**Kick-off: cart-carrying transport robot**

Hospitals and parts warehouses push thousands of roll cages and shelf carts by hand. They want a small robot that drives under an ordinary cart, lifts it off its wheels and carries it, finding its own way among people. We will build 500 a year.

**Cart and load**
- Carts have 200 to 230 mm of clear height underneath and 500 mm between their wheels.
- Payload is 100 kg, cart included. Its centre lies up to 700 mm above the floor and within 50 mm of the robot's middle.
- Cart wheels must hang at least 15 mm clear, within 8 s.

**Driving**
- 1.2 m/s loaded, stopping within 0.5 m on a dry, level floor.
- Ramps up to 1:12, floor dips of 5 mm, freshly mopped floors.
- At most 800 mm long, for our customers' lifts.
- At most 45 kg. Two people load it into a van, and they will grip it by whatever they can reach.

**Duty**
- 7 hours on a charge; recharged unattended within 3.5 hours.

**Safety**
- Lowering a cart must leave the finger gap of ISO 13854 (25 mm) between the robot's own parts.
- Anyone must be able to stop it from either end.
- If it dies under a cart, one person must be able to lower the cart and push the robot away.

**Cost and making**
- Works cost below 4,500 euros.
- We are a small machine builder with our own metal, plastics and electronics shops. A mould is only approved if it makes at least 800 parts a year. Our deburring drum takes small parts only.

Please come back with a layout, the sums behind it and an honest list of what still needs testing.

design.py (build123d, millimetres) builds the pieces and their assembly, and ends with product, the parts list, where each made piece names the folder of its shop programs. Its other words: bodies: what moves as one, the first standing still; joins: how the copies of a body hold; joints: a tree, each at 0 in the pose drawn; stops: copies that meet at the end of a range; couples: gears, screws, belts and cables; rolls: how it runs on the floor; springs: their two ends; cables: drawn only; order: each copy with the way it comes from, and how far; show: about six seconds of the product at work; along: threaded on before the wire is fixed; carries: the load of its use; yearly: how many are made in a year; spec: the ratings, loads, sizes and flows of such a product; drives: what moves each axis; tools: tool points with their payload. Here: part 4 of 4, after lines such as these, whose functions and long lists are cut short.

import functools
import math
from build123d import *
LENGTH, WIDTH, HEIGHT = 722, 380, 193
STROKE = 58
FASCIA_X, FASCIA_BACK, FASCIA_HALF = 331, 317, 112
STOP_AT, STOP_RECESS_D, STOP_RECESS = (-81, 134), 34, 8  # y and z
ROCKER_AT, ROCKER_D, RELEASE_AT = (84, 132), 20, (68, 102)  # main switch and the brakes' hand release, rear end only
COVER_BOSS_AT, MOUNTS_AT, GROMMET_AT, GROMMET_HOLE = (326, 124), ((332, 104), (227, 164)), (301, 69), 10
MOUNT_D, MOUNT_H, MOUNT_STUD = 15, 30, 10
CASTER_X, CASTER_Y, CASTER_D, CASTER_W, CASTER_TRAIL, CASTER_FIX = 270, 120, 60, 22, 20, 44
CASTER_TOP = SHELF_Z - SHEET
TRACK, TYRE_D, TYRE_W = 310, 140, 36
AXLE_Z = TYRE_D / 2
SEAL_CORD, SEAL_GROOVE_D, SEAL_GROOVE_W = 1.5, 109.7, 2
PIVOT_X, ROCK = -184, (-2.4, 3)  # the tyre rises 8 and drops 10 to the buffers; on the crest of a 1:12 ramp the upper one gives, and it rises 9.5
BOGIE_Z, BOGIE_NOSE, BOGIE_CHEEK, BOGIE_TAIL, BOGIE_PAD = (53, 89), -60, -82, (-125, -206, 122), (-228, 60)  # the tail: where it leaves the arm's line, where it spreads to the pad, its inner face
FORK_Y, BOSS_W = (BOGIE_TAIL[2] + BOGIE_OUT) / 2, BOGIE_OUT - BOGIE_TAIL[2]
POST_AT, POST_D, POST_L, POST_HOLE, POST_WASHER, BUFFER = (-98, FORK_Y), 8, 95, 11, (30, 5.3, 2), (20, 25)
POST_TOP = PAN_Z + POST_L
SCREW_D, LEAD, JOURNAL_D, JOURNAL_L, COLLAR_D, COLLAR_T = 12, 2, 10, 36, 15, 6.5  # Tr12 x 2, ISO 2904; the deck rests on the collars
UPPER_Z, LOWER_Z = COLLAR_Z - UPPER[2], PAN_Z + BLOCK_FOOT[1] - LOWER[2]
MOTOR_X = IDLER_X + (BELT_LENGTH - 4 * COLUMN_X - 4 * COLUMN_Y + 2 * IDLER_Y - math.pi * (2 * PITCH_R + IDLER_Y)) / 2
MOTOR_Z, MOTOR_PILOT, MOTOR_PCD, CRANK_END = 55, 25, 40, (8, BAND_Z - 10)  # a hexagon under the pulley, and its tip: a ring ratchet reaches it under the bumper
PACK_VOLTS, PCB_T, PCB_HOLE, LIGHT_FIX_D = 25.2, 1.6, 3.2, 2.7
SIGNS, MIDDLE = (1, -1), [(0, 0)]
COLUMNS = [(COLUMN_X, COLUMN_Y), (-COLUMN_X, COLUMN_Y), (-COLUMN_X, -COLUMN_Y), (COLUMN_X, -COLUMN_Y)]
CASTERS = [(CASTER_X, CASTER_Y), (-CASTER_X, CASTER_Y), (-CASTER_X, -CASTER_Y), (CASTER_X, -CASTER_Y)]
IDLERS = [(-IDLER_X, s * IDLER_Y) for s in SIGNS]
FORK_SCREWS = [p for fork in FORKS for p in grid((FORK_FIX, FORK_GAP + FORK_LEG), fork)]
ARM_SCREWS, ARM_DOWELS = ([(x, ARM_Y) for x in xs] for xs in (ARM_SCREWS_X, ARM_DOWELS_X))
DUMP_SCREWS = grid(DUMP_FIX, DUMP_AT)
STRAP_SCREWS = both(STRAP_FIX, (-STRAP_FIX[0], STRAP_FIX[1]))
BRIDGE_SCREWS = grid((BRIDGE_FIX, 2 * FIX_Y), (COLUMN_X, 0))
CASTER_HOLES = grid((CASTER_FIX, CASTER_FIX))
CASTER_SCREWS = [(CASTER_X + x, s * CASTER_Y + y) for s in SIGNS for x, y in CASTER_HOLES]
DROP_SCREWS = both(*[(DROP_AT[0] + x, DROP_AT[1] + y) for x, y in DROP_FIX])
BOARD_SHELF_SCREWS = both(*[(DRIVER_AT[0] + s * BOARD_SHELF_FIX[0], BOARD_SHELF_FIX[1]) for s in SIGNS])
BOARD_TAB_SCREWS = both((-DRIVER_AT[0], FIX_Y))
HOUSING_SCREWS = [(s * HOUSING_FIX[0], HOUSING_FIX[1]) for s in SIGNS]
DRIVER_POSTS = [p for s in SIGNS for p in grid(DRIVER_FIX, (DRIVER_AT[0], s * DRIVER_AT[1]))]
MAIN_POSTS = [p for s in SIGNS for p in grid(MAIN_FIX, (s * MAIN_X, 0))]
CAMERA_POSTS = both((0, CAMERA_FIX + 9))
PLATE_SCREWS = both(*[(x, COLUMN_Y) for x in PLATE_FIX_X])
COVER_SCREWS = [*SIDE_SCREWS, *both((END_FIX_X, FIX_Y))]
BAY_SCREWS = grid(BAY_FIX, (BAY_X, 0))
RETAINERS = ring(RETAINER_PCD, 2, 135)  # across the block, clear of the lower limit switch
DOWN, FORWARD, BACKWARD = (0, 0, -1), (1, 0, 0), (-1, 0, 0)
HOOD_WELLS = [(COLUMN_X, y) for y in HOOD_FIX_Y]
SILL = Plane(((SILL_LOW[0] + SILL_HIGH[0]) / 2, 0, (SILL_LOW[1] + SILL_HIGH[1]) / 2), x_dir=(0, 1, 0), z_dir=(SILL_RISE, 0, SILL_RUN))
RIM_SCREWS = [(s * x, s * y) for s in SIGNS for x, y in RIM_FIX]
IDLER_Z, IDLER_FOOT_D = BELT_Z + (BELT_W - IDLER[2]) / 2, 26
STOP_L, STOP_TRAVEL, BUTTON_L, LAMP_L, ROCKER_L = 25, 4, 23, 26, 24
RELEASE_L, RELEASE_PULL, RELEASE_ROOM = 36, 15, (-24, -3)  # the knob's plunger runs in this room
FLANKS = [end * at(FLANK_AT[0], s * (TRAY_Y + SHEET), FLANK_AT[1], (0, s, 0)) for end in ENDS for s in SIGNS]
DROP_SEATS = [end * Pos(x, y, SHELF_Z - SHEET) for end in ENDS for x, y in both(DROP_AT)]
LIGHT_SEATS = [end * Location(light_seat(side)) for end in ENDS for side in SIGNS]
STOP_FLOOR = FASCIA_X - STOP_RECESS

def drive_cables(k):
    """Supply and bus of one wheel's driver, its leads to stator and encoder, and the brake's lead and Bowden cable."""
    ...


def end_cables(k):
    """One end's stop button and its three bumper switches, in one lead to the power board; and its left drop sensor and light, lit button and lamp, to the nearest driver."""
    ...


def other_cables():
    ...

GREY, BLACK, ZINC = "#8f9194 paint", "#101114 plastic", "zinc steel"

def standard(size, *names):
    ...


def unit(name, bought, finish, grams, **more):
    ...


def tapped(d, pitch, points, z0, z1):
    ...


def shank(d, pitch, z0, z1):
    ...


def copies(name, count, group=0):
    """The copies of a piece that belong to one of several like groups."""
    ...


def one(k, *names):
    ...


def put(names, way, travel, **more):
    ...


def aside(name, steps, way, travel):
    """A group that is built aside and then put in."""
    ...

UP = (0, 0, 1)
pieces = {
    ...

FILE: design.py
    **unit("Rubber mount", "rubber mount 15 x 30, M4 male and female", "black rubber", 12, threads=shank(4, 0.7, 0, MOUNT_STUD) + tapped(4, 0.7, MIDDLE, -MOUNT_H, 7 - MOUNT_H)),
    **unit("Grommet", "rubber grommet for a 10 mm hole", "black rubber", 1, material="rubber"),
    **unit("Hood plug", "blind rubber grommet for a 14 mm hole", "black rubber", 1, material="rubber"),
    **unit("Lead seal", "slit rubber sealing insert for a 10 mm bore and four leads", "black rubber", 1, material="rubber"),
    **unit("Wire saddle", "snap-in cable clip for a 4.8 mm hole", "white plastic", 1, material="PA6", flexible=True),
    **unit("End washer", "heavy washer DIN 7349 M5", ZINC, 2), **unit("Retainer washer", "large washer ISO 7093 M4", ZINC, 0.8),
    **unit("Bumper switch nut", "panel nut M12 x 1", "nickel", 1, threads=tapped(12, 1, MIDDLE, 0, 2)),
    **standard("CLINCH M4", "Cover nut", "Hood nut", "Mount nut"), **standard("CLINCH M5", "Bridge nut", "Strap nut", "Bay nut"), **standard("CLINCH M6", "Caster nut"),
    **standard("BEARING 6200", "Upper bearing inner", "Upper bearing outer"), **standard("BEARING 6800", "Lower bearing inner", "Lower bearing outer"),
    **standard("BEARING 6204", "Idler inner", "Idler outer"),
    **standard("BEARING 6804", "Inner wheel bearing inner", "Inner wheel bearing outer"),
    **standard("BEARING 6901", "Outer wheel bearing inner", "Outer wheel bearing outer"),
    **standard(f"ORING {SEAL_GROOVE_D}x{SEAL_CORD}", "Hub seal"), **standard("ISO2338 4x8", "Dowel", "Fork dowel"), **standard("ISO2338 6x16", "Arm dowel"), **standard("DIN6799 10", "Pivot clip"),
    **standard("STANDOFF M3x10", "Shelf standoff"), **standard("STANDOFF M3x8", "Strap standoff", "Rear standoff"),
    # Machine screws and set screws are bought with a nylon locking patch; the axle nuts are set with threadlocker, at 40 N m.
    **standard("ISO7380 M3x6", "Main board screw", "Shelf board screw", "Camera screw", "Rim screw", "Limit bracket screw", "Bracket screw",
               "Board shelf screw", "Scanner screw"),
    **standard("ISO7380 M3x8", "Hub screw", "Drop sensor screw", "Guide screw", "Cart camera screw"),
    **standard("ISO7380 M4x8", "Cover screw", "Bumper screw", "Hood screw", "Resistor screw", "Retainer screw"),
    **standard("ISO7380 M5x8", "Strap screw"), **standard("ISO7380 M5x10", "Bay screw", "Bridge screw", "End screw"), **standard("ISO7380 M5x12", "Block screw", "Fork screw", "Post screw"),
    **standard("ISO7380 M6x10", "Caster screw"), **standard("ISO7380 M6x12", "Idler screw", "Rear caster screw"),
    **standard("ISO4762 M4x10", "Gearmotor screw"), **standard("ISO4762 M4x25", "Brake screw"), **standard("ISO4762 M8x40", "Arm screw"),
    **standard("ISO10642 M3x10", "Encoder screw"), **standard("ISO10642 M6x10", "Plate screw"), **standard("ISO10642 M6x20", "Column screw"),
    **standard("ISO4026 M3x5", "Column set screw"), **standard("ISO4026 M4x8", "Pulley set screw"), **standard("ISO4026 M6x6", "Axle set screw"),
    **standard("TAPPING 2.2x6.5", "Depth camera screw", "Light screw"), **standard("TAPPING 2.9x9.5", "Fascia screw", "Housing screw"), **standard("TAPPING 3.5x13", "Cover boss screw"),
    **standard("ISO4035 M8x1", "Limit switch nut", "Button nut", "Flank nut"), **standard("ISO4035 M16x1.5", "Axle nut"), **standard("ISO7089 M16", "Axle washer"),
}

bodies = {
    "chassis": ["Tray-1"],  # each bumper gives 5 mm back and 3 sideways on its rubber mounts and trips a switch within 1.5, but is counted with the chassis
    "deck": ["Deck plate-1", "Lift frame-1", "Deck mat-1", "Sensing edge-1", *copies("Deck rim", 2), *copies("Rim screw", len(RIM_SCREWS)), *copies("Plate screw", len(PLATE_SCREWS)),
             *copies("Column screw", 4), *copies("Column", 4), *copies("Lift nut", 4), *copies("Column set screw", 4)],
    "lift motor": ["Lift gearmotor shaft-1", "Pulley-5", "Pulley set screw-5"],
    "release": ["Release knob-1"],
}
joints = [
    {"name": "lift", "type": "slide", "on": "chassis", "moves": "deck", "at": [0, 0, HEIGHT + STROKE], "axis": list(UP), "range": [-STROKE, 0]},
    {"name": "lift motor", "type": "hinge", "on": "chassis", "moves": "lift motor", "at": [-MOTOR_X, 0, MOTOR_Z], "axis": list(UP)},
    {"name": "release", "type": "slide", "on": "chassis", "moves": "release", "at": [-FASCIA_X, -RELEASE_AT[0], RELEASE_AT[1]], "axis": list(BACKWARD), "range": [0, RELEASE_PULL],
     "holds_by": ["Release knob-1", "Release body-1"]},  # it latches when pulled
]
stops = [{"joint": "lift", "at": 0, "between": ["Lift nut-1", "End washer-1"]}, {"joint": "lift", "at": -STROKE, "between": ["Lift nut-1", "Lead screw-1"]},
         {"joint": "release", "at": RELEASE_PULL, "between": ["Release knob-1", "Release body-1"]}]
couples = [{"follows": f"screw {k + 1}", "drive": "lift", "ratio": -360 / LEAD, "between": one(k, "Lead screw", "Lift nut")} for k in range(len(COLUMNS))]
couples.append({"follows": "lift motor", "drive": "screw 1", "between": ["Pulley-5", "Pulley-1"], "belt": "Belt-1"})
# The motor turns the one belt, that all four screws, and they raise the deck; the couples name this chain from the deck backward
drives = [{"joint": "lift", "by": ["Lift gearmotor-1", "Lift gearmotor shaft-1"], "rated": 2100, "peak": 3200, "speed": 10}]
joins = [["Cross member-1", "Tray-1", "weld"], ["Rear member-1", "Tray-1", "weld"],  # MIG fillets
         ["Deck mat-1", "Deck plate-1", "glue"], ["Battery pad-1", "Tray-1", "glue"], ["Battery pad-2", "Battery strap-1", "glue"],
         ["Window-1", "Front fascia-1", "glue"], ["Contact panel-1", "Rear fascia-1", "glue"],
         *[["Sensing edge-1", rim, "glue"] for rim in copies("Deck rim", 2)], ["Hood plug-1", "Hood-2", "snap"],
         *[[contact, "Contact panel-1", "glue"] for contact in copies("Charging contact", 2)],
         *[[antenna, "Front fascia-1", "glue"] for antenna in copies("Antenna", 2)],
         *[[saddle, "Guide bridge-1", "snap"] for saddle in copies("Wire saddle", 2)]]
tray_nuts = copies("Cover nut", 2 * len(COVER_SCREWS)) + copies("Bridge nut", 2 * len(BRIDGE_SCREWS)) + copies("Strap nut", len(STRAP_SCREWS))
strap_standoffs = copies("Strap standoff", len(MAIN_POSTS + CAMERA_POSTS))
joins += [[nut, "Tray-1", "press"] for nut in tray_nuts] + [[standoff, "Battery strap-1", "press"] for standoff in strap_standoffs]
rolling, springs = [], []
order = [{"put": ["Tray-1"]}, put(tray_nuts, DOWN, 8)]

MEMBERS = ("Cross member-1", "Rear member-1")
for k, (out, name) in enumerate(((FORWARD, "front"), (BACKWARD, "rear"))):
    above = copies("Mount nut", 2 * len(MOUNTS_AT), k) + ([] if k else copies("Caster nut", len(CASTER_SCREWS)))
    below = copies("Bay nut", len(BAY_SCREWS), k) + ([] if k else copies("Shelf standoff", len(DRIVER_POSTS)))
    joins += [[insert, MEMBERS[k], "press"] for insert in above + below]
    order += aside(f"{name} member", [{"put": [MEMBERS[k]]}, put(above, UP, 8), put(below, DOWN, 15)], out, 100)
order.append(put(copies("Grommet", 4), UP, 10))  # once the chassis is welded and coated
for k, (side, name) in enumerate(zip(SIGNS, ("left", "right"))):  # in under the tray's flange
    pins = one(k, "Fork dowel", "Fork diamond pin")
    joins += [[pin, *one(k, "Arm fork"), "press"] for pin in pins]
    order += [{"group": f"{name} fork", "steps": [{"put": one(k, "Arm fork")}, put(pins, DOWN, 10)]},
              {"put": [f"@{name} fork"], "path": [[0, 0, 8], [0, -side * 12, 0], [0, 0, 100]]}]
order += [{"put": ["Braking resistor-1"], "path": [[0, 0, 2], [0, 20, 0], [0, 0, 100]]},  # on heat-sink paste
          put(copies("Fork screw", len(FORK_SCREWS)) + copies("Resistor screw", len(DUMP_SCREWS)), DOWN, 15)]

for k, (x, y) in enumerate(COLUMNS):
    name, outward = f"screw {k + 1}", (math.copysign(1, x), math.copysign(1, y), 0)
    bodies[name] = one(k, "Lead screw", "Pulley", "Pulley set screw", "Spacer", "Upper bearing inner", "Lower bearing inner", "End washer", "End screw")
    joints.append({"name": name, "type": "hinge", "on": "chassis", "moves": name, "at": [x, y, UPPER_Z], "axis": list(UP)})
    joins += [[*one(k, ring_name, "Bearing block"), "press"] for ring_name in ("Upper bearing outer", "Lower bearing outer")]
    joins += [[*one(k, ring_name, "Lead screw"), "press"] for ring_name in ("Upper bearing inner", "Lower bearing inner")]  # push fits, j5
    pins = one(k, "Dowel", "Diamond pin")
    joins += [[pin, *one(k, "Bearing block"), "press"] for pin in pins]
    # The upper bearing is pressed on the bare screw first. Then a sleeve drives its outer ring into the block, while a hollow anvil in the foot's bore backs the lower inner ring.
    spindle = [{"put": one(k, "Lead screw")}, put(one(k, "Upper bearing inner", "Upper bearing outer"), DOWN, 40)]
    order += aside(name, [{"put": one(k, "Bearing block")}, put(pins, DOWN, 10), put(one(k, "Lower bearing inner", "Lower bearing outer"), UP, 40),
                          put(one(k, "Pulley"), outward, 45), put(one(k, "Spacer"), UP, 20), *aside(f"spindle {k + 1}", spindle, UP, 40),
                          put(copies("Retainer washer", len(RETAINERS), k), UP, 10), put(copies("Retainer screw", len(RETAINERS), k), UP, 12),
                          put(one(k, "Pulley set screw"), (0, 1, 0), 12)], UP, 100)
order.append(put(copies("Block screw", 8), DOWN, 15))
# Levelling: each screw is turned by hand until its nut lies on the collar with the column's flats along x. Only then does the belt go on,
# and lock the four together to within half a tooth, 0.05 mm.
for k in range(len(COLUMNS)):
    order += [put(one(k, "Lift nut"), UP, 30), put(one(k, "End washer"), UP, 10), put(one(k, "End screw"), UP, 12),
              put(one(k, "Column"), UP, 35), put(one(k, "Column set screw"), (0, -1, 0), 8)]

for k, (x, y) in enumerate(IDLERS):
    name = f"idler {k + 1}"
    bodies[name] = one(k, "Idler outer")
    joints.append({"name": name, "type": "hinge", "on": "chassis", "moves": name, "at": [x, y, IDLER_Z], "axis": list(UP)})
    couples.append({"follows": name, "drive": f"screw {k + 2}", "between": [*one(k, "Idler outer"), f"Pulley-{k + 2}"], "belt": "Belt-1", "crossed": True})
    joins.append([*one(k, "Idler inner", "Idler post"), "press"])
    order += [{"group": name, "steps": [{"put": one(k, "Idler post")}, put(one(k, "Idler inner", "Idler outer"), UP, 15)]},
              {"put": [f"@{name}"], "path": [[0, 0, 1], [26, 0, 0], [0, 0, 100]]}, put(one(k, "Idler screw"), DOWN, 15)]
order += [*aside("lift motor", [{"put": ["Motor saddle-1"]}, put(["Lift gearmotor-1", "Lift gearmotor shaft-1"], UP, 70), put(copies("Gearmotor screw", 4), DOWN, 12),
                                put(["Pulley-5"], DOWN, 20), put(["Pulley set screw-5"], (0, 1, 0), 12)], UP, 90),
          # Laid round the four open blocks, with its bight between the idlers. To change it, the deck is run down on the collars and the saddle slackened;
          # the new belt is pinned to the old one's opened joint, drawn round by it, and closed at the front run. Bridges, bogies and wheels stay in.
          {"put": ["Belt-1"], "in_place": "threaded"},
          put(copies("Bay screw", 4, 1), UP, 12),  # with 250 N of a spring balance on the saddle
          put(copies("Spring post", 2), UP, 100), put(copies("Post screw", 2), DOWN, 15), put(copies("Buffer", 2), UP, 100)]

wheel_units = []

for k, (side, name) in enumerate(zip(SIGNS, ("left", "right"))):
    bogie, wheel, out, inward = f"{name} bogie", f"{name} wheel", (0, side, 0), (0, -side, 0)
    beam, bushes, set_screws, dowels = f"{name.title()} bogie-1", copies("Pivot bush", 2, k), copies("Axle set screw", 2, k), [f"Arm dowel-{k + n}" for n in (1, 3)]
    bodies[bogie] = [beam, *dowels, *one(k, "Arm screw"), *one(k + 2, "Arm screw"), *one(k, "Wheel arm", "Axle", "Axle washer", "Axle nut", "Lead seal", "Brake", "Stator carrier", "Stator", "Stator winding", "Encoder head",
                                "Inner wheel bearing inner", "Outer wheel bearing inner"),
                     *bushes, *set_screws, *copies("Brake screw", 2, k), *copies("Encoder screw", 2, k), *one(k + 1, "Caster plate"), *copies("Rear caster screw", 4, k)]
    bodies[wheel] = [*one(k, "Hub", "Hub cover", "Hub seal", "Tyre", "Rotor", "Brake disc", "Encoder ring", "Inner wheel bearing outer", "Outer wheel bearing outer"), *copies("Hub screw", 6, k)]
    joints += [{"name": bogie, "type": "hinge", "on": "chassis", "moves": bogie, "at": [PIVOT_X, side * FORK_Y, AXLE_Z], "axis": [0, 1, 0], "range": list(ROCK),
                "holds_by": "load"},  # the robot's weight holds tyre and caster down on the floor, which it follows
               {"name": wheel, "type": "hinge", "on": bogie, "moves": wheel, "at": [0, side * TRACK / 2, AXLE_Z], "axis": [0, 1, 0]}]
    stops += [{"joint": bogie, "at": ROCK[1], "between": [beam, *one(k, "Buffer")]}, {"joint": bogie, "at": ROCK[0], "between": [beam, *one(k + 2, "Buffer")]}]
    springs.append({"copy": f"Bogie spring-{k + 1}", "from": [bogie, [POST_AT[0], side * POST_AT[1], BOGIE_Z[1]]], "to": ["chassis", [POST_AT[0], side * POST_AT[1], POST_TOP]]})
    drives.append({"joint": wheel, "by": one(k, "Stator", "Rotor"), "rated": 6, "peak": 15, "speed": round(math.degrees(1200 / AXLE_Z)), "brake": True})
    rolling.append([wheel, *one(k, "Tyre")])
    joins += [[*one(k, a, "Axle"), "press"] for a in ("Stator carrier", "Lead seal")]  # the carrier on a knurl
    joins += [[*one(k, a, "Axle"), "press"] for a in ("Inner wheel bearing inner", "Outer wheel bearing inner")]  # push fits, h6, against the axle's shoulders
    joins += [[*one(k, a, b), "press"] for a, b in (("Inner wheel bearing outer", "Hub cover"), ("Outer wheel bearing outer", "Hub"))]  # with retaining compound, for a warm hub
    joins += [[*one(k, a, b), "glue"] for a, b in (("Stator", "Stator carrier"), ("Rotor", "Hub"), ("Tyre", "Hub"), ("Encoder ring", "Hub cover"))]
    joins += [[insert, beam, "press"] for insert in bushes + dowels] + [[*one(n, "Buffer"), *one(k, "Spring post"), "press"] for n in (k, k + 2)]
    order += [*aside(bogie, [{"put": [beam]}, put(bushes[:1], out, 14), put(bushes[1:], inward, 14), put(dowels, UP, 12)], UP, 150),
              put(one(k, "Pivot pin"), out, 75), put(one(k, "Pivot clip"), BACKWARD, 16),
              put(one(k + 2, "Buffer"), UP, 30), put(one(k, "Bogie spring"), UP, 35), put(one(k, "Post washer"), UP, 10), put(one(k + 2, "Post screw"), UP, 15)]
    hub = [{"put": one(k, "Hub")}, put(one(k, "Tyre"), out, 45), put(one(k, "Outer wheel bearing inner", "Outer wheel bearing outer"), inward, 40), put(one(k, "Rotor"), inward, 35)]
    cover = [{"put": one(k, "Hub cover")}, put(one(k, "Inner wheel bearing inner", "Inner wheel bearing outer"), out, 10), put(one(k, "Encoder ring"), out, 6),
             {"put": one(k, "Hub seal"), "in_place": "opened"}]  # stretched over the spigot
    wheel_units += aside(f"{name} drive", [
        {"put": one(k, "Axle")}, put(one(k, "Stator carrier"), out, 30), put(one(k, "Stator", "Stator winding"), inward, 90),
        put(one(k, "Encoder head"), inward, 80), put(copies("Encoder screw", 2, k), out, 12),
        *aside(f"{name} hub", hub, out, 45), *aside(f"{name} hub cover", cover, inward, 65), put(copies("Hub screw", 6, k), inward, 12),
        put(one(k, "Brake", "Brake disc"), inward, 50), put(one(k, "Axle washer"), inward, 35),
        put(one(k, "Wheel arm"), inward, 35), put(one(k, "Axle nut"), inward, 12), put(one(k, "Lead seal"), inward, 12),
        put(copies("Brake screw", 2, k), inward, 30), put(set_screws[:1], (0, 0, -side), 14), put(set_screws[1:], (0, 0, side), 14)], UP, 160)

for k, ((x, y), carrier) in enumerate(zip(CASTERS, ("chassis", "left bogie", "right bogie", "chassis"))):
    swivel, wheel = f"caster {k + 1}", f"caster wheel {k + 1}"
    bodies[swivel], bodies[wheel] = one(k, "Caster fork"), one(k, "Caster wheel")
    joints += [{"name": swivel, "type": "hinge", "on": carrier, "moves": swivel, "at": [x, y, CASTER_TOP - 9], "axis": list(UP), "holds_by": "load"},  # the floor swings it
               {"name": wheel, "type": "hinge", "on": swivel, "moves": wheel, "at": [x - CASTER_TRAIL, y, CASTER_D / 2], "axis": [0, 1, 0]}]
    rolling.append([wheel, *one(k, "Caster wheel")])
    order.append(put(one(k, "Caster plate", "Caster fork", "Caster wheel"), DOWN, 70))
order.append(put(copies("Caster screw", len(CASTER_SCREWS)) + copies("Rear caster screw", 2 * len(CASTER_HOLES)), DOWN, 15))

for k, name in enumerate(("left", "right")):
    joins += [[insert, *one(k, "Board shelf"), "press"] for insert in copies("Rear standoff", 4, k)]
    order += aside(f"{name} board shelf", [{"put": one(k, "Board shelf")}, put(copies("Rear standoff", 4, k), DOWN, 12)], UP, 80)
order += [
    put(copies("Board shelf screw", len(BOARD_SHELF_SCREWS + BOARD_TAB_SCREWS)), UP, 10),
    *aside("limit switches", [{"put": ["Limit bracket-1"]}, put(copies("Limit switch", 2), (0, 1, 0), 30), put(["Limit switch nut-1", "Limit switch nut-3"], (0, -1, 0), 25),
                              put(["Limit switch nut-2", "Limit switch nut-4"], (0, 1, 0), 15)], UP, 130),
    put(copies("Limit bracket screw", 2), UP, 130),
    put([*copies("Driver board", 3), "Speaker-1", "Computer-1"], UP, 60), put(copies("Shelf board screw", 2 * len(DRIVER_POSTS)) + copies("Bay screw", 4), UP, 12),
    put(copies("Drop sensor", len(DROP_SEATS)), DOWN, 60), put(copies("Drop sensor screw", 2 * len(DROP_SCREWS)), UP, 10),
]
for k, flank in enumerate(FLANKS):
    outward = Plane(flank).z_dir
    order += [put(one(k, "Flank switch"), outward, 30), put(one(k, "Flank nut"), outward, 12), put(one(k + len(FLANKS), "Flank nut"), -outward, 24)]

for k, (out, back, fascia) in enumerate(((FORWARD, BACKWARD, "Front fascia-1"), (BACKWARD, FORWARD, "Rear fascia-1"))):
    name, guides = ("front", "rear")[k], (["Guide bush-1", "Guide bush-4"], ["Guide bush-2", "Guide bush-3"])[k]
    bodies[f"{name} stop"] = one(k, "Stop mushroom")
    joints.append({"name": f"{name} stop", "type": "slide", "on": "chassis", "moves": f"{name} stop", "at": [out[0] * STOP_FLOOR, out[0] * STOP_AT[0], STOP_AT[1]],
                   "axis": list(back), "range": [0, STOP_TRAVEL], "holds_by": one(k, "Stop mushroom", "Stop switch")})  # it latches when pushed
    stops.append({"joint": f"{name} stop", "at": STOP_TRAVEL, "between": one(k, "Stop mushroom", "Stop switch")})
    sill = [out[0] * SILL.z_dir.X, 0, SILL.z_dir.Z]
    joins += [[nut, *one(k, "Guide bridge"), "press"] for nut in copies("Hood nut", len(HOOD_WELLS), k)]
    joins += [[grommet, MEMBERS[k], "snap"] for grommet in copies("Grommet", 2, k)]
    joins += [[lens, *one(k, "End cover"), "glue"] for lens in copies("Light lens", 2, k)]
    own = ([put(["Window-1"], sill, 10), put(copies("Antenna", 2), back, 10)],
           [put(["Contact panel-1"], sill, 10), put(copies("Charging contact", 2), sill, 12), put(["Main switch-1", "Release body-1", "Release knob-1"], out, 40),
            put(["Main switch nut-1", "Panel nut-5"], back, 40)])[k]
    own += [put(one(k, "Depth camera"), back, 20), put(copies("Depth camera screw", 2, k), back, 10)]
    bracket = [{"put": one(k, "Fascia bracket")}, put(one(k, "Camera"), back, 25), put(copies("Camera screw", 2, k), out, 10)]
    order += [
        *aside(f"{name} bridge", [{"put": one(k, "Guide bridge")}, put(copies("Hood nut", len(HOOD_WELLS), k) + ([] if k else copies("Wire saddle", 2)), DOWN, 10),
                                  put(guides, UP, 15), put(one(k, "Laser scanner"), DOWN, 35),
                                  put(copies("Guide screw", 6, k) + copies("Scanner screw", 2, k), UP, 10)], UP, 140),
        put(copies("Bridge screw", 4, k), UP, 10),
        {"group": f"{name} switch", "steps": [{"put": one(k, "Bumper switch")}, put(one(k + 2, "Bumper switch nut"), out, 22)]},
        {"put": [f"@{name} switch"], "path": [[back[0] * 20, 0, 0], [0, 0, -40]]},
        put(one(k, "Bumper switch nut"), out, 25),
        *aside(f"{name} fascia", [{"put": [fascia]}, *own, put(one(k, "Stop switch", "Stop mushroom"), out, 35), put(one(k, "Lit button"), out, 25),
                                  put(one(k, "Panel nut", "Button nut"), back, 25), *aside(f"{name} bracket", bracket, back, 30), put(copies("Fascia screw", 4, k), back, 12)], out, 60),
        put(copies("Bracket screw", 2, k), UP, 10),
    ]
# The wheels go in last, and come out first: covers and wheel housing off, leads and Bowden cable unhooked, and the arm's two screws undone.
order += [*wheel_units, put(copies("Arm screw", 2 * len(ARM_SCREWS)), UP, 45), put(copies("Wheel housing", 2), UP, 130)]
for k, side in enumerate(SIGNS):
    order += [put(copies("Housing screw", len(HOUSING_SCREWS), k), (0, side, 0), 12), put(one(k, "Side cover"), (0, side, 0), 35)]
for k, (out, name) in enumerate(((FORWARD, "front"), (BACKWARD, "rear"))):
    lights = []
    for n in (2 * k, 2 * k + 1):
        inward = tuple(-Plane(LIGHT_SEATS[n]).z_dir)
        lights += aside(f"light {n + 1}", [{"put": one(n, "Light lens")}, put(one(n, "Light board"), inward, 8), put(copies("Light screw", 2, n), inward, 10)], inward, 12)
    order += [*aside(f"{name} cover", [{"put": one(k, "End cover")}, *lights], out, 130),
              put(copies("Cover boss screw", 2, k) + copies("Rubber mount", 4, k), DOWN, 15), put(one(k, "Bumper"), out, 160), put(copies("Bumper screw", 4, k), DOWN, 12)]
order += [put(copies("Cover screw", 2 * len(COVER_SCREWS)), UP, 10),
          put(["Battery pad-1"], UP, 140), put(["Battery-1"], UP, 140),  # last: to change it, deck and hoods come off, and the strap with its boards unplugged
          *aside("battery strap", [{"put": ["Battery strap-1"]}, put(strap_standoffs, DOWN, 12), put(["Battery pad-2"], DOWN, 90),
                                   put(["Power board-1", "Control board-1", "Cart camera-1"], UP, 15),
                                   put(copies("Main board screw", len(MAIN_POSTS)) + copies("Cart camera screw", len(CAMERA_POSTS)), UP, 10)], UP, 140),
          put(copies("Strap screw", len(STRAP_SCREWS)), UP, 10)]
for k, name in enumerate(("front", "rear")):
    order += aside(f"{name} hood", [{"put": one(k, "Hood")}, put(one(k, "Status lamp") + ["Hood plug-1"] * k, UP, 30), put(one(k + 2, "Panel nut"), DOWN, 45)], UP, 150)
order += [put(copies("Hood screw", 6), UP, 20),
          *aside("deck", [{"put": ["Deck plate-1"]}, put(["Lift frame-1"], DOWN, 10), put(copies("Plate screw", len(PLATE_SCREWS)), UP, 15), put(copies("Deck rim", 2), DOWN, 25),
                          put(copies("Rim screw", len(RIM_SCREWS)), DOWN, 10), put(["Sensing edge-1"], DOWN, 10), put(["Deck mat-1"], UP, 10)], UP, 25),
          put(copies("Column screw", 4), UP, 25)]

product = {
    "name": "Cart-carrying transport robot",
    "yearly": 500,
    "pieces": pieces, "bodies": bodies, "joins": joins, "joints": joints, "stops": stops, "springs": springs, "couples": couples, "drives": drives,
    "rolls": {"along": [1, 0, 0], "wheels": rolling},
    "tools": [{"on": "Deck mat-1", "at": [0, 0, HEIGHT + STROKE], "payload_kg": 100}],
    "carries": [{"on": ["Deck mat-1"], "newtons": 981}],
    # Pack: 25.2 V, 30 A, to the 30 A fuse of the power board (red, black; 4 mm2, XT60). Its data lead (grey) brings current, charge and temperature from its gauge,
    # and its wake line: with the rocker off, its terminals are dead. The dock gives 12 A through the contacts (red, black; 1.5 mm2), a 20 A fuse and an ideal diode;
    # the control board sees the dock's voltage, and has the pack open its charge switch when it is full, hot or cold.
    # Logic feed: 25.2 V 4 A behind the rocker (brown) and a self-holding relay, and by a 2 A fuse, the link (grey) and the CAN cables (blue) to every board, which makes
    # its own 12 V, 5 V and 3.3 V. The rocker or the dock closes that relay and the control board holds it; with a tenth of the charge left it lets go, and 0.2 mA remain.
    # Computer: 12 V 3 A from the power board (red); its USB feeds scanners and cameras and reaches the control board (black); it has its own fan; antennas on coax (grey).
    # Stop loop (yellow): 12 V, two channels through both stop buttons. Each channel holds one of two 30 A relays in series that feed the drives, and one of two small ones
    # that feed the brakes straight from the pack, so that a rolling motor can't keep them lifted. Channel B runs through the hand release's switch too.
    # The control board closes the large relays in turn, precharges the drivers through 47 ohm, and finds a welded contact by the voltage behind each.
    # Guards (yellow): channel A returns through the three front bumper switches, the three rear ones and the relay of the deck's sensing edge. The control board sees
    # which of the three has opened, and can bridge that one for 2 s, timed by a capacitor, to back away or raise the deck. The stop buttons can't be bridged.
    # Drives: 25.2 V, 12 A peak to each wheel's driver by a 15 A fuse, 8 A peak to the lift's by a 10 A fuse (red, black; 1.5 mm2). The wheels have their peak only below
    # half speed, and the controller holds the sum under 28 A. Each driver reads all three phase currents; its comparators shut the bridge at 16 A or 33 V, and tell its controller.
    # Braking resistor: 3.3 ohm by a 10 A fuse (red, black; 1.5 mm2). The power board switches it on at 31 V, where it takes 290 W, and at 32.4 V lets the brakes fall in.
    # Wheels: phases 5 A, 12 A peak (blue, yellow, green; 1 mm2); encoder and Hall signals, 5 V, divided down on the driver (grey).
    # Brakes: 25.2 V 0.8 A each from the power board (black), chopped to half once they have lifted; each gives 143 N at its tyre, against 114 N on a 1:12 ramp.
    # The knob at the rear lifts both by Bowden cables (black), with no power at all, and latches.
    # Lift: the third driver; phases 5 A, 8 A peak; encoder (grey); limit switches on ports 5 and 6 (yellow). Its screws hold the load by themselves;
    # without power a long 8 mm ring ratchet, slid in under the rear bumper, winds it down by the hexagon on the gearmotor's shaft.
    # Drop sensors and lit buttons (green), corner lights and lamps (white and black): 12 V ports of the nearest driver or of the control board.
    # Speaker: the amplifier on the control board (brown). A cable that is neither a phase nor one of a pair is sheathed and holds its own return.
    # The scanners stop the robot short of what they see, and a depth camera at each end watches the floor under their plane; backward it runs at 0.3 m/s at most.
    # Closer to a thing than the cameras see, it creeps at 0.05 m/s, and stops in 3.3 mm: within the 3.5 that a bumper gives after it has tripped.
    # Plugs, and the ties that lace the looms to the bridges, are left out
    "cables": [*drive_cables(0), *drive_cables(1), *end_cables(0), *end_cables(1), *other_cables()],
    "order": order,
    "show": [{"move": {"lift": -STROKE}, "seconds": 1}, {"move": {"roll": 400}, "seconds": 1.5}, {"move": {"lift": 0}, "seconds": 1.5},
             {"light": True, "seconds": 0.5}, {"move": {"roll": 0}, "seconds": 1.5}],
    "spec": {"size": [LENGTH, WIDTH, HEIGHT + STROKE], "grams": 40000,
             "volts": PACK_VOLTS, "watts": 400, "run_hours": 7,  # 400 W at the peak; 85 W on the mean, from 756 Wh
             "work": [{"drive": "lift motor", "by": "motor", "out": "lift", "travel": STROKE, "newtons": 981, "rated": 2900}],
             "loads": [{"joint": f"{side} wheel", "newton_metres": 15} for side in ("left", "right")]},
}
